**Kick-off: benchtop automatic soldering robot**

Our customers assemble electronics in small lots. They hand-solder the connectors and wires that cannot go through a wave machine, and the joints vary with the operator. They want a benchtop soldering robot that one operator can load and teach at the machine, without a PC. We plan 300 a year.

**Work**
- Reach every joint on work 200 mm wide and 240 mm deep, with the iron turned to any angle, from the table top to 40 mm above it.
- Carry 10 kg on the table. The head must take tools up to 3 kg, centred within 50 mm of the turning axis.
- Travel at 300 mm/s, and return to a point within 0.1 mm.
- Feed cored wire of 0.6 to 1.2 mm at up to 40 mm/s. Customers' reels are up to 55 mm across, with bores from 14 mm.
- Keep the tip clean without an operator.

**Site**
- Bench space is 750 x 750 mm and 750 mm high, with reel and leads. Two people lift the machine, so 55 kg at most.
- Supply is 230 V, 400 W, and shop air at 5 bar through 4 mm tube.
- The room is dry, with solder spatter, flux and static-sensitive boards.
- EN 60204-1 applies. The stop must cut power to the drives, and nothing may drop when power fails.

**Cost**
Works cost should stay near €2,500.

**Making**
We are an ordinary small machine builder with our own machining and assembly. Outside firms offer castings, mouldings, extrusions, sheet metal, gears, springs, coating, circuit boards and catalogue drive parts.

# The design

**What the work asks of each axis**

1. **Travel.** The tip stands 17 mm off the turning axis (8 and 15 mm offsets), so turning the iron costs 17 mm of travel at each edge. Work of 200 x 240 mm therefore needs 234 x 274 mm. I give X 310 mm, from −180 to +130, and Y 300 mm. The extra on the left reaches a tip cleaner. On the right X stops where the iron still clears the pendant.

2. **Loads.** The table moves about 11.4 kg with its work, and the head about 9 kg with a 3 kg tool (both estimated). The lifted part is about 3.8 kg, or 37 N.

**Who moves: the table or the bridge**

3. **Fixed bridge, moving table.** A SCARA arm on a column 100 mm behind the work must reach √(100² + 340²) = 354 mm. There, 0.1 mm is 0.016° at the shoulder, which calls for costly low-backlash reducers. A travelling bridge needs both feet driven together, 470 mm apart. A moving table needs one drive, and its 140 mm depth plus 300 mm travel fits a 585 mm base.

4. **Frame.** Two 12 mm aluminium side plates and three cross bars form the base. In steel each side plate would weigh about 5.5 kg instead of 1.9 kg, and two people have to lift the machine. The columns lap inside the side plates, with a shim picked to fill the gap on one side. The beam is 80 mm high to hold two rails 44 mm apart, with the belt between them.

**Fast and cheap in X and Y**

5. **Belts and open-loop steppers.** A 10 mm lead screw would turn at 1,800 rpm for 300 mm/s, where a stepper on 24 V is weak. A 20-tooth pulley on 3 mm pitch belt moves 60 mm a turn, so 300 mm/s takes 300 rpm. It also costs less than two long ball screws. At 6,400 steps a turn, one step is 0.0094 mm.

6. **Force.** The 1.2 N m motor on a 9.55 mm radius holds 126 N; I count on 100 N peak and 70 N at speed. 70 N / 11.4 kg = 6.1 m/s², so the table reaches 300 mm/s in 0.05 s. X has the same drive and less mass. Y runs on size 15 rails and X on size 12.

**Lifting and turning one shaft**

7. **Z by ball screw, with a brake.** A 0.42 N m motor turns a 10 mm lead screw through a 1:1 belt. I count on 60 N at speed against 37 N of weight. The screw can be driven backwards, so a 0.5 N m brake closes when power goes. It needs 37 N × 10 mm / 2π = 0.06 N m. A tension spring takes part of the slide's own weight.

8. **R by ball spline.** A turning motor riding on the slide would have to sweep its 40 mm length through the 100 mm stroke. Instead the spline nut turns in the head's floor while the shaft slides through it. A 20:60 belt gives 0.5 N m at speed. Taken as a point, a 3 kg tool at 50 mm is 0.0075 kg m², so it reaches 300°/s in 0.08 s.

**Iron, wire and a clean tip**

9. **Iron.** It tilts from 5° to 32° on an arc centred on the tip, so a new tilt does not move the taught point. It floats 4 mm against a spring, which spares pads and tip. Heating is by induction, 150 W from 48 V.

10. **Wire.** A toothed wheel of 13.2 mm pitch diameter pierces the wire against a sprung roller. At 420°/s it feeds 48 mm/s. 0.35 N m / 6.6 mm = 53 N of push. The reel hangs on a plain 10 mm rod.

11. **Cleaner.** A wet sponge needs an operator. Air is on site, so a jet blows the solder through a window into a drawer.

**Spatter, static and the stop**

12. **Covers.** Bent strips cover both pairs of rails, and the carriages reach round them. Floor pan, front and rear panels, left column, heater station and tip are earthed by leads, and there is a socket for a wrist strap.

13. **Stop.** The button breaks a relay that feeds all five drivers and the Z brake. The supply stays off until start is pressed.

14. **Leads.** The head's motor and sensor leads climb inside the left column. The iron's cord joins them from the heater station, and all cross to the head in a 38 mm radius chain. The motor and sensor leads unplug at the head and the iron's cord at the station, so the head can come off.

**Making 300 a year**

15. A €15,000 casting tool would add €50 a machine in the first year, for each piece cast. So:
- Side plates: 6061, laser-cut and powder-coated. Other precise plates and blocks: 6061, mostly milled and anodised.
- Beam and columns: 6063 extrusions, milled where they mate. Milling the beam from bar would turn about 4.8 kg of a 7 kg blank into chips.
- Pan, panels, covers and station: laser-cut sheet, bent where needed, zinc-plated or powder-coated.
- Decks: polished stainless sheet, which wipes clean.
- Feed shaft, wire guides and iron handle: turned 303 stainless.
- Feed gears: hobbed brass. Feed wheel: blackened C45.
- Bought: motors, drivers, rails, screw, spline, brake, belts, bearings, heater, tip, chain, pendant, supplies and valve.

**Assembly and service**

16. Order:
- Bolt the side plates to the cross bars, then fit the Y bed complete with rails and belt.
- Add fascia, rear panel and the floor pan with its electronics.
- Fit the Y carriage, cover strip and table.
- Lower the bridge in as a unit, shim it and dowel it.
- Build Z and R on the back plate. Tighten the head floor with Z at its lowest, so that the shaft centres it.
- Fit chain, feeder, head cover, iron and heater station.
- Connect the leads in the base from above, then fit the decks and cleaner.

For service the decks come off again and lay the electronics open. Slotted motor mounts tighten the belts.

**Check against the brief**

- Work area: met. With any iron angle, X reaches 113 mm right of the table's centre and Y 133 mm each way; 100 and 120 are needed.
- Height: met, 53 mm above the table. The other 47 mm of stroke only serve work beside the table.
- Table load, 10 kg: met on drive force. The bed sags about 0.07 mm between its cross bars; the notched bars may add up to about 0.3 mm, to be measured.
- Head load, 3 kg: to be tested. Drive and brake force suffice by calculation; bending of the 10 mm shaft and twist of the open-fronted beam are open and have to be worked out before release.
- Speed: X and Y 300 mm/s by calculation; to be tested under load. Set to 35 N a span, their belts can go slack below 70 N, so they need more tension or gentler starts. Z needs 1,800 rpm, where its motor's torque has to be checked.
- Return within 0.1 mm: to be tested. The step is fine enough, but belt stretch is not measured.
- Wire: met by calculation, 48 mm/s against 40. For the stated sizes the roller closes to 0.3 mm, and the needle's bore is 1.4 mm.
- Reels: met. A 14 mm bore slips over the 13 mm collars. Whatever its bore, a 55 mm reel reaches at most (55 − 10) / 2 + 27.5 = 50 mm below the rod's axis. The rod stands 103 mm above the feed shaft, and the wire sensor's lead, the highest thing under the reel, reaches 52.5 mm, so at least 0.5 mm stays free. With the rod 28 mm lower, a 55 mm reel would foul that lead at the back of the rod, and with a bore above about 18 mm the feeder's cover too. Small reels also mean frequent changes.
- Tip cleaning: to be tested.
- Teaching without a PC: met, by pendant.
- Space: met without the fume filter, about 635 x 665 x 696 mm with the machine's own leads and a full reel. That leaves the mains plug about 110 mm behind its inlet.
- Mass: 48 kg, estimated; to be weighed.
- Air: met at the regulator and valve, made for 4 mm tube and 8 bar. The jet's air use is still to be calculated.
- 230 V: met. 400 W: to be tested. The two supplies are rated 200 W each at their outputs. With losses, full load on both exceeds 400 W, so the real loads must be added up and capped.
- Spatter: rails and belts are covered, except the short rail on which the iron floats and about 100 mm of spline shaft under the head with Z down. Both need a bellows. Static: to be tested, since table and head have no earth lead and rely on contact through rails and screws. Anodising insulates, so both need one.
- Stop and power failure: provided for; both to be tested to EN 60204-1. The relay's circuit isn't in the model yet; as a single relay can weld shut, its safety level must be settled first.
- Volume: the processes suit 300 a year.
- Cost: not costed. Belts, open-loop steppers, catalogue parts and processes with little tooling serve it. Parts and hours must be priced before release.

Trade-offs I accept: no axis has an encoder, so a lost step goes unseen until the next homing. Only Z has a brake. Tilt and needle are set by hand. The iron's generator is our own circuit and needs a bench test with a real iron. 
There is no fume extraction, and that I don't accept, because flux fume can cause asthma. A suction hose at the tip, led to a filter unit, must be added before release; its airflow, and what it takes of the bench space and the 400 W, have to be worked out. The model lacks the suction hose and filter unit. Nor has it a guard against the hot tip and the table's push of up to 100 N; a risk assessment must settle that.

design.py (build123d, millimetres) builds the pieces and their assembly, and ends with product, the parts list, where each made piece names the folder of its shop programs. Its other words: bodies: what moves as one, the first standing still; joins: how the copies of a body hold; joints: a tree, each at 0 in the pose drawn; stops: copies that meet at the end of a range; loops: pins that close a linkage; couples: gears, screws, belts and cables; springs: their two ends; cables: drawn only; order: each copy with the way it comes from, and how far; show: about six seconds of the product at work; carries: the load of its use; yearly: how many are made in a year; spec: the ratings, loads, sizes and flows of such a product; drives: what moves each axis; tools: tool points with their payload; unit: two parts of one bought reducer or screw. Part 1 of 6:

FILE: design.py
"""Benchtop gantry soldering robot: table (Y), head (X), shaft (Z and R) and wire feed."""

import math
from functools import cache

from build123d import *


# ---------------------------------------------------------------- standards
PITCH = {2: 0.4, 3: 0.5, 4: 0.7, 5: 0.8, 6: 1, 8: 1.25}
CLEARANCE = {2: 2.4, 3: 3.4, 4: 4.5, 5: 5.5, 6: 6.6, 8: 9}
COUNTERBORE = {2: 4.4, 3: 6.5, 4: 8, 5: 10, 6: 11}
CAP_HEAD = {2: (3.8, 1.5), 3: (5.5, 2.5), 4: (7, 3), 5: (8.5, 4), 6: (10, 5)}  # ISO 4762: head, key
BUTTON_HEAD = {3: (5.7, 1.65, 2), 4: (7.6, 2.2, 2.5), 5: (9.5, 2.75, 3)}  # ISO 7380: head, height, key
NUT = {3: (5.5, 2.4), 4: (7, 3.2), 6: (10, 5.2), 8: (13, 6.8)}  # ISO 4032: across flats, height
BEARING = {623: (3, 5.2, 10, 4), 686: (6, 8.2, 13, 5), 688: (8, 10.6, 16, 5), 6805: (25, 28.8, 37, 7)}  # bore, inner ring, outside, width
PRESSED_686 = BEARING[686][2] - 0.01  # N7
NEMA_23 = dict(side=56.4, square=47.14, pilot=38.1, boss=1.6, shaft=8, reach=30, flat=26)
NEMA_17 = dict(side=42.3, square=31, pilot=22, boss=2, shaft=5, reach=24, flat=17)
ROUND_42 = NEMA_17 | dict(square=23, side=42)  # a round stepper
MOTOR_SOCKET, MOTOR_PLUG, PLUG_IN = (12, 8, 4), (10, 4.5, 9.5), 3.5  # JST PH, four pins: width, height, length
RAIL_15 = dict(w=15, h=10, pitch=40, hole=(3.5, 6, 4.5), top=16, gap=4, block=(42.1, 26.7, 32), screws=(20, 25), m=3, deep=4)
RAIL_12 = dict(w=12, h=8, pitch=25, hole=(3.5, 6, 4.5), top=13, gap=3, block=(34.7, 21.7, 27), screws=(15, 20), m=3, deep=3.5)
RAIL_7 = dict(w=7, h=4.8, pitch=15, hole=(2.4, 4.2, 2.3), top=8, gap=1.5, block=(30.8, 21.8, 17), screws=(13, 12), m=2, deep=2.5)
HTD_3M = dict(pitch=3, land=0.38, tooth=1.15, back=0.8, root=1.8, tip=1.0, width=15, flange=1.2, hub=7.5, play=1.3)
GT2 = dict(pitch=2, land=0.25, tooth=0.7, back=0.38, root=1.1, tip=0.5, width=6, flange=1, hub=7, play=1)
DOWEL_D, DOWEL_L, STUD, MOTOR_FLANGE = 4, 20, 6, 5
WASHER_T, SMALL_WASHER_T, LARGE_WASHER_T = 0.8, 0.5, 1
PRESSED_DOWEL, DOWEL_SLOT = DOWEL_D - 0.02, (DOWEL_D + 0.8, DOWEL_D + 0.02)
CLINCH_D, CLINCH_STUD_D, CLINCH_STUD_L = 4.2, 4, 12  # holes for self-clinching M3 nuts and standoffs, and M4 studs
TOOTHED_T, LUG_T, LUG_L, LUG_D = 0.5, 0.8, 18.3, 4.9
GROMMET_HOLE, MAGNET_D, MAGNET_T, JOINER_L = 8, 6, 3, 20
CORD_D, TUBE_D, PLUG_GAP, PLUG_L = 5, 4, 4.8, 36
SHEET, THIN = 1.5, 1
LEAD_IN = 0.4
CORNER = 3.5  # inside corners of milled pockets
UP, DOWN, FORE, AFT, LEFT, RIGHT = (0, 0, 1), (0, 0, -1), (0, -1, 0), (0, 1, 0), (-1, 0, 0), (1, 0, 0)


def both(v, about=0):
    return about - v, about + v


def grid(us, vs):
    return [(u, v) for u in us for v in vs]


def row(pitch, count, about=0):
    return [about + pitch * (k - (count - 1) / 2) for k in range(count)]


def polar(r, angle):
    return r * math.cos(math.radians(angle)), r * math.sin(math.radians(angle))


def frame(origin, x, z):
    return Location(Plane(origin=origin, x_dir=x, z_dir=z))


def rail_holes(rail, length, about=0):
    return row(rail["pitch"], int((length - 8) // rail["pitch"]) + 1, about)


def block_holes(rail, along, across):
    """The screws of guide blocks that stand at these places: (along the rail, across it)."""
    return [(a + u, c + v) for a, c in grid(along, across) for u, v in grid(both(rail["screws"][0] / 2), both(rail["screws"][1] / 2))]


def swapped(spots):
    return [(v, u) for u, v in spots]


def motor_holes(nema, x=0, y=0):
    return grid(both(nema["square"] / 2, x), both(nema["square"] / 2, y))


# ---------------------------------------------------------------- base: product coordinates
BASE_W, BASE_D = 520, 585
FOOT_H, PAN_T, DECK_T, SIDE_T = 15, 3, 2, 12
BASE_Z, DECK_Z = FOOT_H + PAN_T, 120
KNEE_Z, STEP_Z, STEP_Y = 85, 50, 15
SLOPE_Y = DECK_Z - KNEE_Z
OUTER, INNER = BASE_W / 2, BASE_W / 2 - SIDE_T
GAP = 0.5  # round sheets that lie between other pieces
PANEL_X = INNER - GAP
FLANGE_Z, FLANGE_W = DECK_Z - DECK_T, 20
BAR_YS, BAR_W, BAR_H = (85, 350, 515), 20, 30
BAR_TOP = FLANGE_Z - SHEET
BAR_SCREW_ZS = both(7.5, BAR_TOP - BAR_H / 2)
DECK_SCREW_X, DECK_EDGE_X = 70, 220
DECK_REAR_X = 170  # out of the way of the cleaner's drawer
DECK_SCREWS = grid(both(DECK_SCREW_X), BAR_YS) + grid(both(DECK_REAR_X), BAR_YS[2:]) + [(DECK_EDGE_X, BAR_YS[1])]  # on the left the cleaner stands there
SHIM_X, SHIM_Y = (60, 230), 25
FEET = grid(both(215), (62, 545))
PAN_SIDE_SCREWS = grid(both(OUTER - SIDE_T / 2), (50, 220, 380, 555))
PAN_FRONT_SCREWS = grid(row(150, 3), [STEP_Y + 12])
PAN_REAR_SCREWS = grid(row(150, 3), [BASE_D - 12])
PAN_VENTS, VENT_L, VENT_W = grid(row(10, 9, -50), (260, 310, 360)), 40, 4
SLOPE = Location((0, 17, KNEE_Z + 17), (45, 0, 0))
BUTTON_XS, BUTTON_HOLE = row(39, 5, 81), 19.2
STOP_X, STOP_HOLE = 207, 16.2
SWITCH_XS, SWITCH_Z, SWITCH_CUT = (-193, -147), 34, (26, 19)
DSUB_X, DSUB_CUT, DSUB_SCREW = 191, (19.4, 11), 12.5  # nine-pin D-sub: screws 25 apart
REAR_Z = 62  # all on the rear panel
INLET_X, INLET_CUT, INLET_SCREW = -185, (27.5, 32), 20  # IEC 60320 C14
REGULATOR_X, REGULATOR_SCREWS, AIR_HOLE_X = -60, grid(both(18), [32]), -120
SERIAL_X, ESD_X, ESD_HOLE = 20, 65, 8.2
FAN_X, FAN_SCREW, FAN_T = 150, 25, 15
SUPPLY_AT, SUPPLY_SIZE, SUPPLY_SCREW = (-172, 350), (215, 115, 30), (75, 25)  # the electrics on the pan
SUPPLY_SCREWS = grid(both(SUPPLY_SCREW[1], SUPPLY_AT[0]), both(SUPPLY_SCREW[0], SUPPLY_AT[1]))
DRIVER_AT, DRIVER_SIZE, DRIVER_SCREW = [(195, 450), (195, 315), (195, 180), (80, 315), (80, 180)], (75, 118, 34), 56
DRIVER_SCREWS = [(x, y + s) for x, y in DRIVER_AT for s in both(DRIVER_SCREW)]
BOARD_T, STANDOFF_H = 1.6, 10
MOTION_AT, MOTION_SIZE = (-100, 150), (160, 100)
MOTION_HOLES = grid(both(MOTION_SIZE[0] / 2 - 5), both(MOTION_SIZE[1] / 2 - 5))
DRIVER_SOCKETS, REAR_SOCKETS, FRONT_SOCKETS = row(16, 5), (-62, -8, 3, 13, 25, 38, 51, -22), (-10, 8, 31, 58)
JOG_SOCKET, BRAKE_SOCKET = (55, -26), (57, 26)
MOTION_POSTS = [(MOTION_AT[0] + x, MOTION_AT[1] + y) for x, y in MOTION_HOLES]
FILTER_AT, FILTER_SCREW = (-165, 505), 28
FILTER_SCREWS = grid(both(FILTER_SCREW, FILTER_AT[0]), [FILTER_AT[1]])
VALVE_AT, VALVE_SCREW, VALVE_H = (-75, 520), (17.5, -9), 18
VALVE_SCREWS = grid(both(VALVE_SCREW[0], VALVE_AT[0]), [VALVE_AT[1] + VALVE_SCREW[1]])
EARTH_X, REAR_EARTH_X, FASCIA_EARTH_Y = -225, 100, 55
PAN_EARTHS = [(EARTH_X, 500), (-215, 185), (REAR_EARTH_X, BAR_YS[2])]

# ---------------------------------------------------------------- belt drive of X and Y: origin on the motor's face, x toward the idler
DRIVE_TEETH = 20  # the belts are set to 35 N a span
DRIVE_R = DRIVE_TEETH * HTD_3M["pitch"] / (2 * math.pi)
MOTOR_PLATE = (89, 64, 5)
TENSION_SCREWS, TENSION = grid(both(36), both(12)), 2
FLOOR_T = 6
FLOOR_H, BELT_H, CARRIAGE_H = MOTOR_PLATE[2] + FLOOR_T, 20.5, 31
PULLEY_HOLE = (33, 27)
IDLER_D, IDLER_FLANGE, IDLER_L, IDLER_SPAN = 16, 21, 18.2, 16
CLAMP_L, CLAMP_BACK, CLAMP_ZS, KEEPER_LIP, SQUEEZE = 46, -5, (12, CARRIAGE_H - SHEET), 8, 0.3
CLAMP_FACE, CLAMP_OUT = DRIVE_R - HTD_3M["land"], DRIVE_R + HTD_3M["back"] - SQUEEZE
CLAMP_MOUNT, CLAMP_GROOVES, GROOVE_W, GROOVE_DEEP = 16, row(HTD_3M["pitch"], 15), 2, 1.3
BUFFER, BUMPER = 15, 10
SENSOR_SCREW, SENSOR_BASE, FLAG_SCREWS, FLAG_FOOT, FLAG_BLADE, FLAG_W = 7.7, 2, (7.5, 12), 14.5, 9.5, 6

# ---------------------------------------------------------------- Y axis: origin under the bed, at the middle of the travel
TOOL_Y, Y_TRAVEL, Y_POSE = 265, 300, -4.5
BED_Z, BED_W, BED_T, BED_YS = 103.5, 112, 12, (-220, 260)
BED_SEAT, CHANNEL = 10, 17
BED_SCREWS = grid(both(23.5), [y - TOOL_Y for y in BAR_YS])
Y_RAIL_X, Y_RAIL_L, Y_BLOCK = 38, 400, 23
Y_RAIL_SCREWS = grid(both(Y_RAIL_X), rail_holes(RAIL_15, Y_RAIL_L))
Y_BLOCK_SCREWS = swapped(block_holes(RAIL_15, both(Y_BLOCK), both(Y_RAIL_X)))
Y_CENTRES = 381
CARRIAGE_Z, CARRIAGE_T, CARRIAGE_L = BED_SEAT + RAIL_15["top"], 8, 90
WALL_X, WALL_T, WALL_TOP = 60.5, 7, 46
END_Y, END_T, END_W, END_TOP = Y_TRAVEL / 2 + CARRIAGE_L / 2 + BUFFER, 10, 108, 41
END_ARCH, END_SCREW_X, FLAP_SCREW_X = (40, 19), 50, 42
END_Z, Y_BUFFER_X, Y_SENSOR_X = CARRIAGE_Z + CARRIAGE_T / 2, -22, 20
STRIP_TOP, STRIP_SIDE, STRIP_FLAP = 44.5, 9, 22
SADDLE_WEB, TABLE_Z = 5.5, 56.5
TABLE = (162, 140, 8)
TABLE_SCREWS, TABLE_DOWELS = grid(both(WALL_X), both(25)), grid(both(WALL_X), [0])
TABLE_GRID = grid(row(25, 6), row(25, 6))  # M4 at 25 mm
FIXTURE, FIXTURE_Y, NEST_SLOTS, SLOT_DEEP = (90, 60, 8), 37.5, both(16), 5
NEST = (62.2, 44.2, 4)  # for a circuit board of 62 x 44 x 1.6
PLUNGER_L, PLUNGER_Z, PLUNGER_XS, PLUNGER_Y = 7, 5.8, both(7), -11
FIXTURE_SCREWS = grid(both(37.5), [0])
OPENING = (BED_W + 1, 2 * (END_Y + END_T + SHEET + GAP))  # in the deck
BED = Pos(0, TOOL_Y, BED_Z)
SLIDE = BED * Pos(0, Y_POSE, 0)
Y_DRIVE = BED * Pos(0, Y_CENTRES / 2, -MOTOR_PLATE[2]) * Rot(0, 0, -90)

# ---------------------------------------------------------------- columns: product coordinates
COLUMN_W, COLUMN_YS, COLUMN_ZS = 25, (365, 435), (55, 517)
SPAN = OUTER - COLUMN_W
DUCT_XS, DUCT_YS = (SPAN + 5, OUTER - 5), (377, 403)
DUCT_MOUTH = 98
SOLID_YS = (371, 419)
LAP_SCREWS, LAP_DOWELS = grid(SOLID_YS, (70, 105)), grid(SOLID_YS, [87.5])
LAP_SHIM, LAP_LEAD_IN, COLUMN_EARTH = 1.5, 1, (428, 87.5)
CAP_T, LINING_T = 3, 1

# ---------------------------------------------------------------- X axis: origin in the middle of the rails' seat
SEAT_Y, BEAM_Z, BEAM_H = 406, 477, 80
BEAM_YS, LIP = (COLUMN_YS[0] + 1 - SEAT_Y, COLUMN_YS[1] - SEAT_Y), 4
BEAM_CHANNEL, SHOULDER = 16.5, 2
BEAM_VOID = (10, 25, 19.5, 27)
BEAM_PORTS, BEAM_DOWELS, BEAM_DOWEL_DEEP = grid((5, 21), both(33.5)), grid([13], both(33.5)), 12
COLUMN_DOWEL_DEEP = DOWEL_L - BEAM_DOWEL_DEEP + 0.5
X_TRAVEL, X_POSE = (-180, 130), -9  # on the right it ends where the iron still turns clear of the pendant
X_RAIL_Z, X_RAIL_L, X_BLOCK = 22, 445, 20
X_RAIL_SCREWS = grid(rail_holes(RAIL_12, X_RAIL_L), both(X_RAIL_Z))
X_BLOCK_SCREWS = block_holes(RAIL_12, both(X_BLOCK), both(X_RAIL_Z))
X_MOTOR, X_CENTRES = 189, 405
X_CARRIAGE_L, X_PLATE_YS = 80, (-RAIL_12["top"] - 7, -RAIL_12["top"])
X_STOP_L = SPAN - BUFFER - X_CARRIAGE_L / 2 - X_TRAVEL[1]
FIN_ZS, FIN_GAP, WING_YS, WING_Z, RIB = (30.5, 35), (8.5, 31.5), (-54, -44), 46, 8
WING_SCREWS, WING_DOWELS = grid(both(33.5), both(40)), [(22, -40), (-22, 40)]
X_END_Y, X_SENSOR_Z = sum(X_PLATE_YS) / 2, 18.5
X_STRIP_Z, X_STRIP_FLANGE = 29.5, 9.5
X_STRIP_SCREWS = grid(both(251.5), both(19))
CHAIN_W, CHAIN_H, CHAIN_R, CHAIN_PITCH = 38, 15, 38, 20  # a 10 x 30 chain
CHAIN_WALL, CHAIN_BAR, CHAIN_EYE, CHAIN_PIN, CHAIN_PLAY = 4, (10, 2.5), 11, 5, 0.1
CHAIN_END_L, CHAIN_END_T, CHAIN_SCREWS = 30, 2, (10, 22)  # from the end's pin
CHAIN_BEND = 2 * math.degrees(math.asin(CHAIN_PITCH / 2 / CHAIN_R))  # the most at one pin
CHAIN_START, CHAIN_Y, BEND_PIN = -146, 393, 15
CHAIN_TURNS = [0] * BEND_PIN + [15, 30, 30, 30, 30, 17, 11, 7, 5, 3, 2] + [0] * 3  # at each pin: along the beam, round the bend, and up the drooping run
CHAIN_PINS = [Pos(CHAIN_START, CHAIN_Y, COLUMN_ZS[1] + CHAIN_H / 2)]
for turn in CHAIN_TURNS[1:]:
    CHAIN_PINS.append(CHAIN_PINS[-1] * Pos(CHAIN_PITCH, 0, 0) * Rot(0, -turn, 0))
BEAM = Pos(0, SEAT_Y, BEAM_Z)
CARRIAGE = BEAM * Pos(X_POSE, 0, 0)
X_DRIVE = frame((X_MOTOR, COLUMN_YS[1] + MOTOR_PLATE[2], BEAM_Z), LEFT, FORE)

# ---------------------------------------------------------------- head: origin on the R axis, under the floor
HEAD_Z, HEAD_X, HEAD_H, HEAD_R, HEAD_CAP_T = 387, 40, 241, 6.5, 2
HEAD_FRONT = -63.5
BACK_YS = (SEAT_Y + WING_YS[0] - TOOL_Y - 10, SEAT_Y + WING_YS[0] - TOOL_Y)  # all inside the head
BACK_Y = BACK_YS[0]
BACK_SCREWS, BACK_DOWELS = ([(x, z + BEAM_Z - HEAD_Z) for x, z in spots] for spots in (WING_SCREWS, WING_DOWELS))
COVER_SCREWS, COVER_TOP_SCREWS = [(BACK_Y + 5, 25), (BACK_Y + 5, 110), (0, 8)], grid(both(15), [BACK_Y + 5])
COVER_SEAM = HEAD_FRONT + 18
WINDOW = (-29, 224, 14, 20)
FLOOR_THIN, FLOOR_RIB, FLOOR_BOSS, RIB_X, RIB_Y = 8, 14, 20, 30, -20
FLOOR_SCREWS, FLOOR_HOLE = grid(row(18, 4), [BACK_Y + 5]), 5.5
R_RETAINER_SCREWS, R_RETAINER = [polar(24, a) for a in (45, 135, 225, 315)], (33, 56)
R_MOTOR_Y, R_TEETH, R_BELT_Z, R_POST_H, R_PLATE_T = -40, (20, 60), 26.5, 30, 4
R_POSTS = grid(both(27), both(11, R_MOTOR_Y))
R_PLATE_Z = FLOOR_THIN + R_POST_H
SPLINE_D, SPLINE_NUT, SPLINE_KEY, SPLINE_KEY_Z = 10, (21, 33), (12, 3), 23.5  # the nut's diameter and length; key DIN 6885 A
SPLINE_NUT_Z, SLEEVE_OD, SLEEVE_COLLAR, SLEEVE_THROAT, NUT_HUB_D = SPLINE_KEY_Z - SPLINE_NUT[1] / 2, BEARING[6805][0], (28.5, 2), 14, 35
CIRCLIP_Z, CIRCLIP_GROOVE, CIRCLIP_T, CIRCLIP_SLOT = 2 * BEARING[6805][3], 23.9, 1.2, 1.3  # DIN 471
BOSS_D, BOSS_BORE = 43, 34
SCREW_Y, SCREW_D, SCREW_LEAD, NUT_FLOAT, BALL_NUT = 42, 12, 10, 0.4, dict(d=24, length=32, flange=42, thick=8, flats=26)
NUT_SCREWS = [(x, SCREW_Y + y) for x, y in (polar(16, a) for a in (30, 150, 210, 330))]
Z_TRAVEL, Z_POSE = 100, 84  # the pieces of the Z slide are drawn at its lowest
Z_RAIL_L, Z_RAIL_MID, Z_BLOCKS = 175, 102.5, (35.5, 70.5)
Z_RAIL_SCREWS = grid([0], rail_holes(RAIL_12, Z_RAIL_L, Z_RAIL_MID))
Z_BLOCK_SCREWS = swapped(block_holes(RAIL_12, Z_BLOCKS, [0]))
SLIDE_YS, SLIDE_X, SLIDE_WING, SLIDE_TOP = (BACK_Y - RAIL_12["top"] - 8, BACK_Y - RAIL_12["top"]), 15, 38.5, 88
DATUM_XS, DATUM_T = (RAIL_12["w"] / 2, SLIDE_X + 2.5), 1.5
ARM_X, ARM_YS, ARM_ZS = 22, (22, SLIDE_YS[0] + 1), (FLOOR_THIN + BUMPER, 38)
ARM_SCREWS = grid(both(17.5), [33])
LIFT_YS, LIFT_ZS = (-17, 28.5), (42, 54)
RETAINER_SCREW, RETAINER_BORE = 12.5, 13.5
BLOCK_Z, BLOCK_T, BLOCK_X, BLOCK_Y = ARM_ZS[1] + Z_TRAVEL + BUMPER, 12, 28, 30
BLOCK_SCREWS = grid(both(22), [BLOCK_Z + BLOCK_T / 2])
LOCK_ZS, SCREW_END = (BLOCK_Z + BLOCK_T, BLOCK_Z + BLOCK_T + 6), 211
PAIR_SHIM_BORE, PAIR_SHIM_T = 13, 0.3  # between the outer rings of the screw's bearings
PAIR_L = 2 * BEARING[688][3] + PAIR_SHIM_T
Z_MOTOR_Y, Z_TEETH, Z_BELT_Z, Z_TENSION = -8, 30, 187, 1.5
SHELF_ZS, SHELF_X = (192, 200), 24
BRAKE = dict(d=46, length=27, flange=2, disc=4, disc_d=33, bore=6, hub_d=10.5, hub_l=8)
BRAKE_SCREWS, BRAKE_LEAD_Z = [polar(20, a) for a in (0, 120, 240)], 14
KEY_W, KEY_L, KEY_FLOOR, KEY_Z = 2, 6, 1.8, SHELF_ZS[1] + BRAKE["flange"] + BRAKE["hub_l"] / 2  # DIN 6885 A
SHELF_SCREWS = grid(both(22), [sum(SHELF_ZS) / 2])
BUMPER_AT = (23, 59)
Z_FLAG = (-24, 42)
SPRING_X, SPRING_Y, SPRING_TOP, SPRING_LOW, POST_D, SPRING_D = 34, 70.5, 226, 28, 3, 9
VANE_Z, VANE_R, VANE_HUB, VANE_FLAT, R_SENSOR_T = 68, 17.5, 14, 3, 2
JOURNAL_TOP = VANE_Z + THIN - 0.2
R_SENSOR_SCREWS = grid(both(5), [sum(LIFT_ZS) / 2])
BRACKET_SCREWS, BRACKET_XS, BRACKET_T = grid((-6, 18), [210]), (-14, 25), 2
CHAIN_END_X, CHAIN_TOP_Z = CHAIN_PINS[-1].position.X - X_POSE, CHAIN_PINS[-1].position.Z - CHAIN_H / 2 - HEAD_Z
HEAD = Pos(X_POSE, TOOL_Y, HEAD_Z)
LIFT = HEAD * Pos(0, 0, Z_POSE)

# ---------------------------------------------------------------- iron: origin at the tip's point, z up the iron
R_POSE, TILT, TIP_AT, TIP_Z = 40, 5, (8, -15), 205
ARM_TOP, ARM_T, ARM_W, ARM_TAIL, ARM_EAR, ARM_END = 366, 16, 20, -46, -18, (2, 22)
SLIT, PINCH_X, CORD_X, ELBOW_H, ELBOW_L, ELBOW_D = 1.5, -11.5, -36, 9, 12, 7
P_CLIP_NYLON_D = 5  # diameter of the cable or bundle that it holds
P_CLIP_NYLON_W = 10  # width of the band
P_CLIP_NYLON_T = 1.2  # thickness of the band
P_CLIP_NYLON_BEND = 1  # inner radius of the upper leg's bend
P_CLIP_NYLON_HOLE = 4.4  # screw hole
P_CLIP_NYLON_HX = 10.5  # from the cable's axis to the screw
P_CLIP_NYLON_END = 15.5  # from the cable's axis to the legs' end
CLIP_EYE_Z, CLIP_LEGS = P_CLIP_NYLON_D / 2 + P_CLIP_NYLON_T, 2 * P_CLIP_NYLON_T + 0.2
FUSE_X, FUSE_D, FUSE_L, FUSE_LEAD = 1.2, 4, 11, 4
TIP_NOSE, TIP_COLLAR, TIP_L, TIP_SHANK = 7, (8.5, 11), 30, 5
SLEEVE_D, SLEEVE_BORE, SLEEVE_TOP = 9.6, 8.2, 52
NUT_ZS, NIPPLE_ZS, HANDLE_TOP = (49, 58.5), (52.5, 59, 63, 70), 122
IRON_D, HANDLE_D, IRON_THREAD, HANDLE_NOSE = 14, 12, 12, 74  # M12 x 1
HEATER_TOP = NIPPLE_ZS[3] + 2
HOLDER_XS, HOLDER_Y, HOLDER_ZS, HOLDER_GAP = (-13, 11.5), 9, (66, 122), ELBOW_D + 0.5
HOLDER_SCREWS = grid([-9.4], (84, 112))
FLOAT, FLOAT_RAIL_L, FLOAT_RAIL_MID, FLOAT_BLOCK = 4, 38, 85, 87
SLIDER_X, SLIDER_T, SLIDER_Y, SLIDER_LOW = HOLDER_XS[1] + RAIL_7["top"], 6, 11, 76
HANGER_X, LOWER_LUG, UPPER_LUG = 15, (106, 111), (HOLDER_ZS[1] + FLOAT, 131)
ARC_X, ARC_T, ARC_RS, ARC_SLOT_R, ARC_ANGLES = SLIDER_X + SLIDER_T, 6, (112, 140), 120, (-1, 39)
ARC_SCREW, TILT_MAX = 2.7, 32  # degrees
LEDGE_LOW, LEDGE_T = 104, 3
ARC_SCREWS = [(s * polar(ARC_SLOT_R, ARC_SCREW)[1], polar(ARC_SLOT_R, ARC_SCREW)[0]) for s in (-1, 1)]
ARM_END_SCREWS = grid(both(5, sum(ARM_END) / 2), [-ARM_T / 2])
ROD_AT, ROD_D, ROD_ZS, EAR_ZS, EAR_R = (10, -23), 6, (28, 100), (72, 82), 6
NEEDLE_POSE, NEEDLE_ANGLE, NEEDLE_PIVOT, NEEDLE_SIDE, NEEDLE_DROP, NEEDLE_REACH = -55, 45, 33, 6, 6.5, 34
NEEDLE_D, NEEDLE_BORE, TUBE_THREAD = 1.8, 1.4, 9  # for wire up to 1.2; the tube screws into M3 at both ends
TOOL = Pos(X_POSE, TOOL_Y, 0) * Rot(0, 0, R_POSE)
ARC = TOOL * Pos(*TIP_AT, TIP_Z)
IRON = ARC * Rot(-TILT, 0, 0)
ROD = IRON * Pos(*ROD_AT, 0) * Rot(0, 0, NEEDLE_POSE)
NEEDLE = ROD * Pos(0, -NEEDLE_SIDE, NEEDLE_PIVOT) * Rot(0, -NEEDLE_ANGLE, 0) * Pos(-NEEDLE_DROP, 0, 0)

# ---------------------------------------------------------------- feeder: origin on the feed shaft, on the body's outer face
FEEDER_PLATE_XS, FEEDER_PLATE_ZS, FEEDER_PLATE_T = (-120, -42), (127, 290), 6  # head coordinates
TONGUE_X, TONGUE_ZS, TONGUE_SCREWS = -28, (140, 200), grid([-34], (168, 186))
FEEDER_AT, SPARE_HOLES = (-109, 40, 180), grid((-113, -55), [254])
FEEDER_HOLE, FEEDER_HOLE_D, HEAD_SOCKET_AT, SOCKET_RECESS = (-62, 204), 14, (-55, 234), 19.5
SPINDLE_AT, SPINDLE_D, SPINDLE_L, SPINDLE_THREAD = (-90, 283), 10, 110, 14  # so high that a 55 mm reel of any bore clears the wire sensor's lead
COLLAR_D, COLLAR_L = 13, 12  # for reels up to 55 across, with bores from 14
FEED_YS, FEED_TOP, FEED_T, FEED_WALL, LID_T = (-35, BACK_YS[1] - FEEDER_AT[1]), 41, 18, 6, 6
CAN_R, CAN_L, CAN_SLOPE = ROUND_42["side"] / 2, 34, 15  # behind the can the body rises to the plate
FEED_MOUNTS = grid([FEED_T / 2], (-35, 25))
FEED_PLAY = 0.3  # the end play of the feed shaft between its bearings
MODULE, GEAR_TEETH, GEAR_W, GEAR_HUB, BACKLASH = 0.8, (20, 60), 5, 6, 0.08
GEAR_CENTRES = MODULE * sum(GEAR_TEETH) / 2
LID_SCREWS = [(-28, 34), (36, 34), (-30, -4), (36, -24)]
WHEEL_MODULE, WHEEL_TEETH, WIRE_X, WIRE_Y, ROLLER_Y = 0.4, 33, -10, -7.5, -12.3
GUIDE_ZS, GUIDE_BLOCK_YS, GUIDE_BLOCK_X, GUIDE_BLOCK_T, GUIDE_SCREW_YS = (-16, 25), (-13.3, 15), -15, 8, (3.5, 10.5)
LEVER_XS, LEVER_W, PIVOT, LEVER_OPEN = (-7, -1), 8, (-17.3, 13), 5
PAD_ZS, PAD_T = (33, 45), 4
WIRE_SENSOR_Z, WIRE_SENSOR_T, WIRE_SENSOR_Y, GUIDE_MOUTH = 37, 7, -11, 2.8
PINCH_SCREW_X, PINCH_SPRING_L = -4, 11
FEED_COVER_XS, FEED_COVER_LOW = (4, 58.5), -22
FEED_COVER_SCREWS, FEED_FRONT_SCREW, JOG_AT, JOG_CUT = grid([12], (-15, 20)), (12, -14), (41, -6), (7, 19)
FEED_LEAD_AT = (32, 30)  # the wire sensor's lead through the cover
FEEDER = HEAD * Pos(*FEEDER_AT)

# ---------------------------------------------------------------- heater station: origin behind the front plate, bottom middle
STATION_X, STATION_H, STATION_Y, STATION_Z = 49, 249, 311.5, 263
STATION_D, STATION_LIP, TRAY_H = 190, 12, 14
STATION_END_SCREWS, STATION_MID_SCREWS = grid(both(31.5), (7, STATION_H - 7)), grid(both(42.5), [STATION_H / 2])
TRAY_SCREW_YS, TRAY_SCREW_Z = (25, 165), 8
STATION_SIDE_SCREWS = grid(TRAY_SCREW_YS, (TRAY_SCREW_Z, STATION_H - TRAY_SCREW_Z))
STATION_MOUNTS, STATION_DUCT = grid(SOLID_YS, (305, 475)), (394, 290)  # product coordinates
DUCT_HOLE, EARTH_Y, EARTH_ZS, FRONT_EARTH = 16, 45, (56, 200), (0, 45)
CONTROLLER_Z, CONTROLLER_CUT, DISPLAY, STATION_SWITCH_Z = 164, (36.5, 76.5), (0, 14, 32, 42, 1), 79
HEATER_SUPPLY_AT, HEATER_AT, HEATER_SIZE = (128, STATION_H / 2), (130, 128), (100, 120)
HEATER_SUPPLY_SCREWS = grid(both(SUPPLY_SCREW[1], HEATER_SUPPLY_AT[0]), both(SUPPLY_SCREW[0], HEATER_SUPPLY_AT[1]))
HEATER_HOLES = grid(both(HEATER_SIZE[0] / 2 - 5), both(HEATER_SIZE[1] / 2 - 5))
HEATER_SOCKETS = (-30, -10, CONTROLLER_Z - HEATER_AT[1])  # along the lower, upper and front edge
HEATER_POSTS = [(HEATER_AT[0] + y, HEATER_AT[1] + z) for y, z in HEATER_HOLES]
SOCKET_AT, SOCKET_HOLE = (15, 215), 16.2  # GX16
STATION_VENTS = grid([8], row(9, 5, 45) + row(9, 5, 165))
STATION = Pos(-OUTER - STATION_X, STATION_Y, STATION_Z)

# ---------------------------------------------------------------- tip cleaner: origin on the deck, front middle
CLEANER_AT, CLEANER_X, CLEANER_D, CLEANER_H = (-206, 295), 27, 68, 97  # as far back as the tip reaches
CLEANER_WINDOWS, CLEANER_HOLES = [(-15.5, 75, 13, 32), (8, 75, 21, 32)], [(-19, 24, 8), (-10, 44, 4)]
CLEANER_FOOT, CLEANER_STUDS = 19, grid(both(15), [35])
NOZZLE_D, NOZZLE_WALL, NOZZLE_R, NOZZLE_REACH, NOZZLE_SPOUT, NOZZLE_SEAT = 4, 1, 8, 37, 8, 8
JET_X, JET_YS, JET_LOW, JET_AT, THROAT_D = 24, (SHEET + 1, SHEET + 19), 48, (13, 78), 16
NOZZLE_AT, PORT_AT, JET_SCREWS = (JET_AT[0], JET_AT[1] - 2 * NOZZLE_R), (JET_AT[0], JET_YS[1] - 6), grid(both(12), [sum(JET_YS) / 2])
MAGNET_AT, MAGNET_PROUD, DRAWER_H, DRAWER_RUN, PULL_Z = (-5, 53), 0.5, 56, 40, 25
DRAWER_YS = (JET_YS[1] + MAGNET_PROUD, CLEANER_D + GAP + THIN)
CLEANER = Pos(*CLEANER_AT, DECK_Z)

# ---------------------------------------------------------------- pendant: origin on its face, top middle
PENDANT_AT, PENDANT_T, PENDANT_H, LOOP_H, LOOP_X, LOOP_D = (227, 330, 337), 30, 167, 10, 25, 5
PENDANT_SCREEN, KEYPAD = (0, -37, 53, 42, 1), (0, -109, 56, 86, 2)
KEYS = grid(row(17, 3), [-73]) + grid(row(13, 3, -7), row(11.5, 3, -132)) + grid([20], row(11.5, 6, -115))
JOG_KEYS = [(-7 + u, -98 + v) for u, v in [(0, 0), *[polar(12, 90 * k) for k in range(4)]]]
HOOK_XS, HOOK_SCREWS, HOOK_T = (211, 258, 243), grid([OUTER - COLUMN_W / 2], (314, 330)), 2  # product coordinates
PENDANT = Pos(*PENDANT_AT)


# ================================================================ features
def facing(way, points):
    return [Location(Plane(origin=p, z_dir=way)) for p in points]


def top(z, spots):
    return facing(UP, [(x, y, z) for x, y in spots])


def under(z, spots):
    return facing(DOWN, [(x, y, z) for x, y in spots])


def front(y, spots):
    return facing(FORE, [(x, y, z) for x, z in spots])


def back(y, spots):
    return facing(AFT, [(x, y, z) for x, z in spots])


def left(x, spots):
    return facing(LEFT, [(x, y, z) for y, z in spots])


def right(x, spots):
    return facing(RIGHT, [(x, y, z) for y, z in spots])


def side(hand, x, spots):
    """Places that look outward at x from the middle; hand is -1 for the left, 1 for the right."""
    return right(x, spots) if hand > 0 else left(-x, spots)


def on(base, places):
    return [base * place for place in places]


def outline(*corners):
    """A polygon; a third number is that corner's radius."""
    with BuildSketch() as flat:
        Polygon(*[c[:2] for c in corners], align=None)
        for u, v, radius in (c for c in corners if len(c) > 2):
            fillet(flat.vertices().sort_by_distance((u, v, 0))[0], radius)
    return flat.sketch


def rectangle(u0, u1, v0, v1, radius=0):
    r = (radius,) if radius else ()
    return outline((u0, v0, *r), (u1, v0, *r), (u1, v1, *r), (u0, v1, *r))


def window(u, v, w, h, radius=0):
    return rectangle(*both(w / 2, u), *both(h / 2, v), radius)


def slots(spots, length, width, angle=0):
    with BuildSketch() as flat:
        with Locations(*spots):
            SlotOverall(length, width, rotation=angle)
    return flat.sketch


def circles(spots, d):
    with BuildSketch() as flat:
        with Locations(*spots):
            Circle(d / 2)
    return flat.sketch


def hexagon(flats):
    with BuildSketch() as flat:
        RegularPolygon(flats / 2, 6, major_radius=False)
    return flat.sketch


def bent(path, t, radius=None):
    """The section of a sheet that lies to the left of a path, with bends of that inner radius (t, if not given)."""
    radius, points = radius or t, [Vector(*p) for p in path]
    ways = [(b - a).normalized() for a, b in zip(points, points[1:])]
    near, far = [], []
    for point, before, after in zip(points, [ways[0], *ways], [*ways, ways[-1]]):
        inside = point + Vector(0, 0, 1).cross(before + after) * (t / (1 + before.dot(after)))
        turn = before.cross(after).Z
        radii = [(), ()] if abs(turn) < 1e-6 else [(radius + t,), (radius,)][:: 1 if turn > 0 else -1]
        near.append((point.X, point.Y, *radii[0]))
        far.append((inside.X, inside.Y, *radii[1]))
    return outline(*near, *far[::-1])


def slab(axis, sketch, start, end, mode=Mode.ADD):
    """Extrudes a sketch along x (drawn in y, z), y (drawn in x, z) or z (drawn in x, y)."""
    plane, way = {"x": (Plane.YZ.offset(start), RIGHT), "y": (Plane.XZ.offset(-start), AFT), "z": (Plane.XY.offset(start), UP)}[axis]
    extrude((plane.location * sketch).faces(), amount=end - start, dir=way, mode=mode)


def cut(axis, sketch, start, end):
    slab(axis, sketch, start, end, Mode.SUBTRACT)


def block(x0, x1, y0, y1, z0, z1, mode=Mode.ADD):
    with Locations(((x0 + x1) / 2, (y0 + y1) / 2, (z0 + z1) / 2)):
        Box(abs(x1 - x0), abs(y1 - y0), abs(z1 - z0), mode=mode)


def turned(*profile):
    """A solid of revolution about z from (diameter, z) points."""
    with BuildPart() as solid:
        with BuildSketch(Plane.XZ):
            Polygon(*[(d / 2, z) for d, z in profile], align=None)
        revolve(axis=Axis.Z)
    return solid.part


def sink(places, *profile):
    """Holes of this (diameter, depth) profile."""
    tool = turned((0, 0), *[(d, -depth) for d, depth in profile])
    with Locations(*places):
        add(tool, mode=Mode.SUBTRACT)


def drill(places, d, depth):
    sink(places, (d, 0), (d, depth), (0, depth))


def clear(places, m, depth):
    drill(places, CLEARANCE[m], depth)


def counterbore(places, m, depth, deep=None):
    deep = deep or m + 0.2
    sink(places, (COUNTERBORE[m], 0), (COUNTERBORE[m], deep), (CLEARANCE[m], deep), (CLEARANCE[m], depth), (0, depth))


def tap_through(places, m, depth):
    drill(places, m, depth)


def tap(places, m, depth):
    """A blind thread, drilled two pitches deeper."""
    core, end = m - PITCH[m], depth + 2 * PITCH[m]
    sink(places, (m, 0), (m, depth), (core, depth), (core, end), (0, end + 0.18 * core))


def seat(places, d, depth):
    """A reamed or bored hole with its lead-in."""
    sink(places, (d + 2 * LEAD_IN, 0), (d, LEAD_IN), (d, depth), (0, depth))


def dowel_hole(places, depth, d=DOWEL_D):
    """Reamed, blind."""
    core = DOWEL_D - 0.2
    sink(places, (d + 2 * LEAD_IN, 0), (d, LEAD_IN), (d, depth), (core, depth), (core, depth + 0.55), (0, depth + 0.55 + 0.18 * core))


def dowel_slot(spots):
    """For the second of two dowels: it points at the first."""
    (u0, v0), (u1, v1) = spots
    return slots(spots[1:], *DOWEL_SLOT, math.degrees(math.atan2(v1 - v0, u1 - u0)))


def tap_sensor(place):
    tap_through([place * Pos(x, 0, 0) for x in both(SENSOR_SCREW)], 2, 10)


def tap_flag(place):
    tap([place * Pos(x, 0, 0) for x in FLAG_SCREWS], 2, 5)


def gear(module, teeth, backlash=0):
    """Involute teeth of 20 degrees, one on +x."""
    pitch, pressure = module * teeth / 2, math.radians(20)
    base, root, tip = pitch * math.cos(pressure), pitch - 1.25 * module, pitch + module

    def half(r):
        a = math.acos(min(base / r, 1))
        return math.degrees(math.pi / (2 * teeth) - backlash / (2 * pitch) + math.tan(pressure) - pressure - math.tan(a) + a)

    start, step = max(base, root), 360 / teeth
    with BuildLine() as tooth:
        for s in (-1, 1):
            ThreePointArc(*[polar(r, s * half(r)) for r in (start, (start + tip) / 2, tip)])
            if root < base:
                Line(polar(root, s * half(base)), polar(base, s * half(base)))
        ThreePointArc(polar(tip, -half(tip)), polar(tip, 0), polar(tip, half(tip)))
        ThreePointArc(polar(root, half(start)), polar(root, step / 2), polar(root, step - half(start)))
    with BuildSketch() as flat:
        add(Face(Wire([edge.rotate(Axis.Z, k * step) for k in range(teeth) for edge in tooth.edges()])))
    return flat.sketch


# where the home sensors and their flags sit
Y_SENSOR = frame((Y_SENSOR_X, 0, END_Z), RIGHT, AFT)  # on an end block
Y_FLAG = frame((Y_SENSOR_X, -CARRIAGE_L / 2, END_Z), RIGHT, FORE)
X_SENSOR = frame((-SPAN, SEAT_Y + X_END_Y, BEAM_Z + X_SENSOR_Z), UP, RIGHT)
X_FLAG = frame((-X_CARRIAGE_L / 2, X_END_Y, X_SENSOR_Z), UP, LEFT)
Z_SENSOR = frame((Z_FLAG[0], BACK_Y, Z_FLAG[1] + Z_TRAVEL), LEFT, FORE)
Z_FLAG_AT = frame((Z_FLAG[0], SLIDE_YS[1], Z_FLAG[1]), LEFT, AFT)
R_SENSOR = frame((-ARM_X, 0, VANE_Z + THIN / 2), UP, RIGHT)


# ================================================================ base
def side_plate(hand):
    with BuildPart() as plate:
        slab("x", outline((STEP_Y, BASE_Z), (BASE_D, BASE_Z), (BASE_D, DECK_Z), (SLOPE_Y, DECK_Z), (0, KNEE_Z, 2 * SHEET), (0, STEP_Z, 2 * SHEET), (STEP_Y, STEP_Z, CORNER)), -SIDE_T / 2, SIDE_T / 2)
        counterbore(side(hand, SIDE_T / 2, grid(BAR_YS, BAR_SCREW_ZS)), 5, SIDE_T)
        counterbore(side(hand, SIDE_T / 2, LAP_SCREWS), 6, SIDE_T)
        seat(side(hand, SIDE_T / 2, LAP_DOWELS), PRESSED_DOWEL, SIDE_T)
        tap(under(BASE_Z, [(0, y) for x, y in PAN_SIDE_SCREWS if x > 0]), 4, 10)
    return plate.part


def make_left_side_plate():
    return side_plate(-1)


def make_right_side_plate():
    return side_plate(1)


def make_cross_bar():
    with BuildPart() as bar:
        block(-INNER, INNER, -BAR_W / 2, BAR_W / 2, -BAR_H, 0)
        block(*both(BED_W / 2 + 0.1), -BAR_W, BAR_W, BED_Z - BAR_TOP, 0, Mode.SUBTRACT)  # locates the Y bed
        tap_through(top(0, [(x, 0) for x, y in BED_SCREWS[::3]]), 5, BAR_H)
        drill(top(BED_Z - BAR_TOP, [(0, TOOL_Y - Y_CENTRES / 2 - BAR_YS[0])]), 16, 9)  # clears the idler's nut
        tap(top(0, sorted({(x, 0) for x, y in DECK_SCREWS})), 4, 10)
        tap(under(-BAR_H, [(REAR_EARTH_X, 0)]), 4, 8)
        for hand in (-1, 1):
            tap(side(hand, INNER, [(0, z - BAR_TOP) for z in BAR_SCREW_ZS]), 5, 12)
    return bar.part


def make_deck_shim():
    """Wider than its bar: the rear deck lies on its edge."""
    with BuildPart() as shim:
        slab("z", rectangle(*SHIM_X, -BAR_W / 2, SHIM_Y, 2), 0, SHEET)
        clear(top(SHEET, grid((DECK_SCREW_X, DECK_EDGE_X), [0])), 4, SHEET)
    return shim.part


def make_floor_pan():
    with BuildPart() as pan:
        slab("z", rectangle(-OUTER + 1, OUTER - 1, STEP_Y + 3, BASE_D - 3, 3), 0, PAN_T)
        clear(top(PAN_T, FEET), 8, PAN_T)
        clear(top(PAN_T, PAN_SIDE_SCREWS + SUPPLY_SCREWS), 4, PAN_T)
        clear(top(PAN_T, PAN_FRONT_SCREWS + PAN_REAR_SCREWS), 3, PAN_T)
        tap_through(top(PAN_T, DRIVER_SCREWS + FILTER_SCREWS + VALVE_SCREWS), 3, PAN_T)
        drill(top(PAN_T, MOTION_POSTS), CLINCH_D, PAN_T)
        drill(top(PAN_T, PAN_EARTHS), CLINCH_STUD_D, PAN_T)
        cut("z", slots(PAN_VENTS, VENT_L, VENT_W, 90), 0, PAN_T)
    return pan.part


def cut_dsub(y, x, z):
    cut("y", window(x, z, *DSUB_CUT, 2), y, y + SHEET)
    drill(front(y, grid(both(DSUB_SCREW, x), [z])), 3.2, SHEET)


def make_fascia():
    with BuildPart() as fascia:
        path = [(BAR_YS[0] + BAR_W / 2, FLANGE_Z), (FLANGE_Z - KNEE_Z, FLANGE_Z), (0, KNEE_Z), (0, STEP_Z), (STEP_Y, STEP_Z), (STEP_Y, BASE_Z), (STEP_Y + FLANGE_W, BASE_Z)]
        slab("x", bent(path, SHEET), -PANEL_X, PANEL_X)
        cut("z", window(0, TOOL_Y, *OPENING), BAR_TOP, FLANGE_Z)
        clear(top(FLANGE_Z, grid(both(DECK_SCREW_X), BAR_YS[:1])), 4, SHEET)
        drill([SLOPE * Pos(x, 0, 0) for x in BUTTON_XS], BUTTON_HOLE, SHEET)
        drill([SLOPE * Pos(STOP_X, 0, 0)], STOP_HOLE, SHEET)
        for x in SWITCH_XS:
            cut("y", window(x, SWITCH_Z, *SWITCH_CUT), STEP_Y, STEP_Y + SHEET)
        cut_dsub(STEP_Y, DSUB_X, SWITCH_Z)
        drill(under(BASE_Z, PAN_FRONT_SCREWS), CLINCH_D, SHEET)
        drill(top(FLANGE_Z, [(EARTH_X, FASCIA_EARTH_Y)]), CLINCH_STUD_D, SHEET)
    return fascia.part


def make_rear_panel():
    inside = BASE_D - SHEET
    with BuildPart() as panel:
        slab("x", bent([(BASE_D - FLANGE_W, BASE_Z), (BASE_D, BASE_Z), (BASE_D, FLANGE_Z), (BAR_YS[2] - BAR_W / 2, FLANGE_Z)], SHEET), -PANEL_X, PANEL_X)
        clear(top(FLANGE_Z, [(x, y) for x, y in DECK_SCREWS if y == BAR_YS[2]]), 4, SHEET)
        drill(under(BASE_Z, PAN_REAR_SCREWS), CLINCH_D, SHEET)
        cut("y", window(INLET_X, REAR_Z, *INLET_CUT, 1), inside, BASE_D)
        drill(back(BASE_D, grid(both(INLET_SCREW, INLET_X), [REAR_Z]) + [(REGULATOR_X + x, REAR_Z + z) for x, z in REGULATOR_SCREWS]), CLINCH_D, SHEET)
        for x, d in ((REAR_EARTH_X, CLINCH_STUD_D), (AIR_HOLE_X, GROMMET_HOLE), (ESD_X, ESD_HOLE)):
            drill(back(BASE_D, [(x, REAR_Z)]), d, SHEET)
        cut_dsub(inside, SERIAL_X, REAR_Z)
        clear(back(BASE_D, grid(both(FAN_SCREW, FAN_X), both(FAN_SCREW, REAR_Z))), 3, SHEET)
        for z in row(7, 7):  # finger guard
            cut("y", slots([(FAN_X, REAR_Z + z)], 2 * round(math.sqrt(28**2 - z**2)), VENT_W), inside, BASE_D)
    return panel.part


def deck(hand):
    """It ends before the column. Lifted 3 mm, it slides out over the side plate and lays the electrics open."""
    with BuildPart() as half:
        block(hand * GAP / 2, hand * PANEL_X, SLOPE_Y - 0.5, COLUMN_YS[0] - GAP, -DECK_T, 0)
        cut("z", window(0, TOOL_Y, *OPENING), -DECK_T, 0)
        clear(top(0, [(x, y) for x, y in DECK_SCREWS if x * hand > 0 and y < COLUMN_YS[0]]), 4, DECK_T)
        if hand < 0:
            clear(top(0, [(CLEANER_AT[0] + x, CLEANER_AT[1] + y) for x, y in CLEANER_STUDS]), 4, DECK_T)
            drill(top(0, [(CLEANER_AT[0] + PORT_AT[0], CLEANER_AT[1] + PORT_AT[1])]), GROMMET_HOLE, DECK_T)
    return half.part


def make_left_deck():
    return deck(-1)


def make_right_deck():
    return deck(1)


def make_rear_deck():
    """It slides out to the rear, and lays the Y motor and the mains parts open."""
    with BuildPart() as rear:
        block(*both(SPAN - GAP), COLUMN_YS[0], BASE_D, -DECK_T, 0)
        block(*both(PANEL_X), COLUMN_YS[1] + GAP, BASE_D, -DECK_T, 0)
        cut("z", window(0, TOOL_Y, *OPENING), -DECK_T, 0)
        clear(top(0, [(x, y) for x, y in DECK_SCREWS if y > COLUMN_YS[0]]), 4, DECK_T)
    return rear.part


# ================================================================ belt drive
def make_motor_plate():
    length, width, t = MOTOR_PLATE
    with BuildPart() as plate:
        slab("z", window(0, 0, length, width, 4), 0, t)
        seat(under(0, [(0, 0)]), NEMA_23["pilot"] + 0.1, t)
        tap_through(under(0, motor_holes(NEMA_23)), 4, t)
        cut("z", slots(TENSION_SCREWS, CLEARANCE[4] + 2 * TENSION, CLEARANCE[4]), 0, t)
    return plate.part

def make_idler():
    end, face, bore = IDLER_L / 2, IDLER_L / 2 - 1.1, PRESSED_686
    floor = IDLER_SPAN / 2 - BEARING[686][3]
    half = [(IDLER_D, face), (IDLER_FLANGE, face), (IDLER_FLANGE, end), (bore + 2 * LEAD_IN, end), (bore, end - LEAD_IN), (bore, floor), (11, floor)]
    with BuildPart() as idler:
        add(turned(*half, *[(d, -z) for d, z in half[::-1]]))
    return idler.part


def make_idler_pin():
    low = BELT_H - FLOOR_H - IDLER_SPAN / 2
    clip, end = low + IDLER_SPAN, low + IDLER_SPAN + 1.8
    with BuildPart() as pin:
        add(turned((0, -13), (4.6, -13), (6, -12.3), (6, 0), (10, 0), (10, 1), (8, 1), (8, low), (5.99, low), (5.99, clip), (5, clip), (5, clip + 0.8), (5.99, clip + 0.8), (5.99, end - 0.3), (5.4, end), (0, end)))
    return pin.part


def make_belt_block():
    with BuildPart() as clamp:
        block(*both(CLAMP_L / 2), CLAMP_BACK, CLAMP_FACE, *CLAMP_ZS)
        for x in CLAMP_GROOVES:  # the belt's teeth lie in these
            block(*both(GROOVE_W / 2, x), CLAMP_FACE - GROOVE_DEEP, CLAMP_FACE, *CLAMP_ZS, Mode.SUBTRACT)
        block(*both(CLAMP_L / 2), CLAMP_BACK, CLAMP_BACK + SHEET, CLAMP_ZS[1] - SHEET, CLAMP_ZS[1], Mode.SUBTRACT)  # clears the keeper's bend
        tap(top(CLAMP_ZS[1], grid(both(CLAMP_MOUNT), [0])), 4, 10)
    return clamp.part


def make_belt_keeper():
    """It straddles block and belt, and squeezes the belt's teeth into the grooves, so that they have no lash."""
    with BuildPart() as keeper:
        slab("x", bent([(CLAMP_BACK, CLAMP_ZS[1] - KEEPER_LIP), (CLAMP_BACK, CLAMP_ZS[1]), (CLAMP_OUT, CLAMP_ZS[1]), (CLAMP_OUT, CLAMP_ZS[0])], SHEET), *both(CLAMP_L / 2))
        clear(top(CARRIAGE_H, grid(both(CLAMP_MOUNT), [0])), 4, SHEET)
    return keeper.part


def make_flag():
    with BuildPart() as flag:
        slab("y", bent([(-THIN / 2, FLAG_BLADE), (-THIN / 2, 0), (FLAG_FOOT, 0)], THIN), -FLAG_W / 2, FLAG_W / 2)
        clear(top(THIN, grid(FLAG_SCREWS, [0])), 2, THIN)
    return flag.part


# ================================================================ Y axis
def make_y_bed():
    shoulder = Y_RAIL_X + RAIL_15["w"] / 2
    with BuildPart() as bed:
        block(*both(BED_W / 2), *BED_YS, 0, BED_T)
        block(*both(shoulder), *BED_YS, BED_SEAT, BED_T, Mode.SUBTRACT)
        block(*both(CHANNEL), *BED_YS, FLOOR_T, BED_T, Mode.SUBTRACT)
        cut("z", slots([(0, Y_CENTRES / 2)], *PULLEY_HOLE, 90), 0, FLOOR_T)
        tap_through(top(FLOOR_T, [(y, Y_CENTRES / 2 + x) for x, y in TENSION_SCREWS]), 4, FLOOR_T)
        drill(top(FLOOR_T, [(0, -Y_CENTRES / 2)]), 6.1, FLOOR_T)
        tap_through(top(BED_SEAT, Y_RAIL_SCREWS), 3, BED_SEAT)
        counterbore(top(BED_SEAT, BED_SCREWS), 5, BED_SEAT)
        clear(top(BED_T, grid(both(END_SCREW_X), both(END_Y + END_T / 2))), 4, BED_T)
        drill(top(BED_SEAT, [(Y_SENSOR_X + 3, -END_Y + 12)]), 6.6, BED_SEAT)  # the sensor's lead
    return bed.part


def make_end_block():
    x, arch = END_W / 2, END_ARCH
    with BuildPart() as end:
        slab("y", outline((-x, BED_T), (-arch[0], BED_T), (-arch[0], arch[1], CORNER), (arch[0], arch[1], CORNER), (arch[0], BED_T), (x, BED_T), (x, END_TOP), (-x, END_TOP)), -END_T, 0)
        tap_through(back(0, grid(both(FLAP_SCREW_X), [END_Z])), 3, END_T)
        tap_through(back(0, [(Y_BUFFER_X, END_Z)]), 4, END_T)
        tap_sensor(Y_SENSOR)
        tap(under(BED_T, grid(both(END_SCREW_X), [-END_T / 2])), 4, 10)
    return end.part


def make_y_carriage():
    face = CARRIAGE_Z + CARRIAGE_T
    with BuildPart() as carriage:
        block(*both(WALL_X + WALL_T / 2), *both(CARRIAGE_L / 2), CARRIAGE_Z, WALL_TOP)
        block(*both(WALL_X - WALL_T / 2), *both(CARRIAGE_L / 2), face, WALL_TOP, Mode.SUBTRACT)  # the cover strip passes here
        counterbore(top(face, Y_BLOCK_SCREWS), 3, CARRIAGE_T, 3.5)
        counterbore(top(face, grid([0], both(CLAMP_MOUNT))), 4, CARRIAGE_T)
        tap(top(WALL_TOP, TABLE_SCREWS), 4, 12.5)
        dowel_hole(top(WALL_TOP, TABLE_DOWELS), 6, PRESSED_DOWEL)
        tap_flag(Y_FLAG)
    return carriage.part


def make_y_cover_strip():
    half = END_Y + END_T + SHEET
    with BuildPart() as strip:
        slab("x", bent([(half, STRIP_TOP - STRIP_FLAP), (half, STRIP_TOP), (-half, STRIP_TOP), (-half, STRIP_TOP - STRIP_FLAP)], SHEET), *both(BED_W / 2 - 2 * SHEET - 0.5))
        low = STRIP_TOP - STRIP_SIDE
        slab("y", bent([(BED_W / 2, low), (BED_W / 2, STRIP_TOP), (-BED_W / 2, STRIP_TOP), (-BED_W / 2, low)], SHEET), *both(half - 2 * SHEET - 0.5))
        clear(front(-half, grid(both(FLAP_SCREW_X), [END_Z])) + back(half, grid(both(FLAP_SCREW_X), [END_Z])), 3, SHEET)
    return strip.part


def make_saddle():
    with BuildPart() as saddle:
        block(*both(WALL_X + WALL_T / 2), *both(CARRIAGE_L / 2), WALL_TOP, TABLE_Z)
        block(*both(WALL_X - WALL_T / 2 - 3), *both(CARRIAGE_L / 2), WALL_TOP + SADDLE_WEB, TABLE_Z, Mode.SUBTRACT)
        clear(top(TABLE_Z, TABLE_SCREWS), 4, TABLE_Z - WALL_TOP)
        seat(top(TABLE_Z, TABLE_DOWELS[:1]), DOWEL_D, TABLE_Z - WALL_TOP)
        cut("z", dowel_slot(TABLE_DOWELS), WALL_TOP, TABLE_Z)
    return saddle.part


def make_table():
    width, depth, t = TABLE
    with BuildPart() as table:
        slab("z", window(0, 0, width, depth, 2), 0, t)
        tap_through(top(t, TABLE_GRID), 4, t)
        counterbore(top(t, TABLE_SCREWS), 4, t)
        seat(top(t, TABLE_DOWELS[:1]), DOWEL_D, t)
        cut("z", dowel_slot(TABLE_DOWELS), 0, t)
    return table.part


def make_fixture_plate():
    """Three ball plungers bear on the circuit board's upper edge, and press it down and into the front left corner."""
    width, depth, t = FIXTURE
    inset = 0.68 * CORNER
    with BuildPart() as fixture:
        slab("z", window(0, 0, width, depth, 2), 0, t)
        cut("z", window(0, 0, *NEST[:2]), t - NEST[2], t)
        cut("z", circles(grid(both(NEST[0] / 2 - inset), both(NEST[1] / 2 - inset)), 2 * CORNER), t - NEST[2], t)  # reliefs for square corners
        for x in NEST_SLOTS:  # to lift it out
            block(*both(3.5, x), -depth, depth, t - SLOT_DEEP, t, Mode.SUBTRACT)
        counterbore(top(t, FIXTURE_SCREWS), 4, t)
        tap_through(back(depth / 2, grid(PLUNGER_XS, [PLUNGER_Z])), 3, (depth - NEST[1]) / 2)
        tap_through(right(width / 2, [(PLUNGER_Y, PLUNGER_Z)]), 3, (width - NEST[0]) / 2)
    return fixture.part


# ================================================================ bridge
def duct_window(lining=0):
    half = (DUCT_XS[1] - DUCT_XS[0]) / 2 - lining
    return rectangle(-half, half, DUCT_YS[0] + lining, DUCT_YS[1] - lining, 3 - lining)


def column_section():
    with BuildSketch() as section:
        add(rectangle(*both(COLUMN_W / 2), *COLUMN_YS, 1))
        add(duct_window(), mode=Mode.SUBTRACT)
    return section.sketch
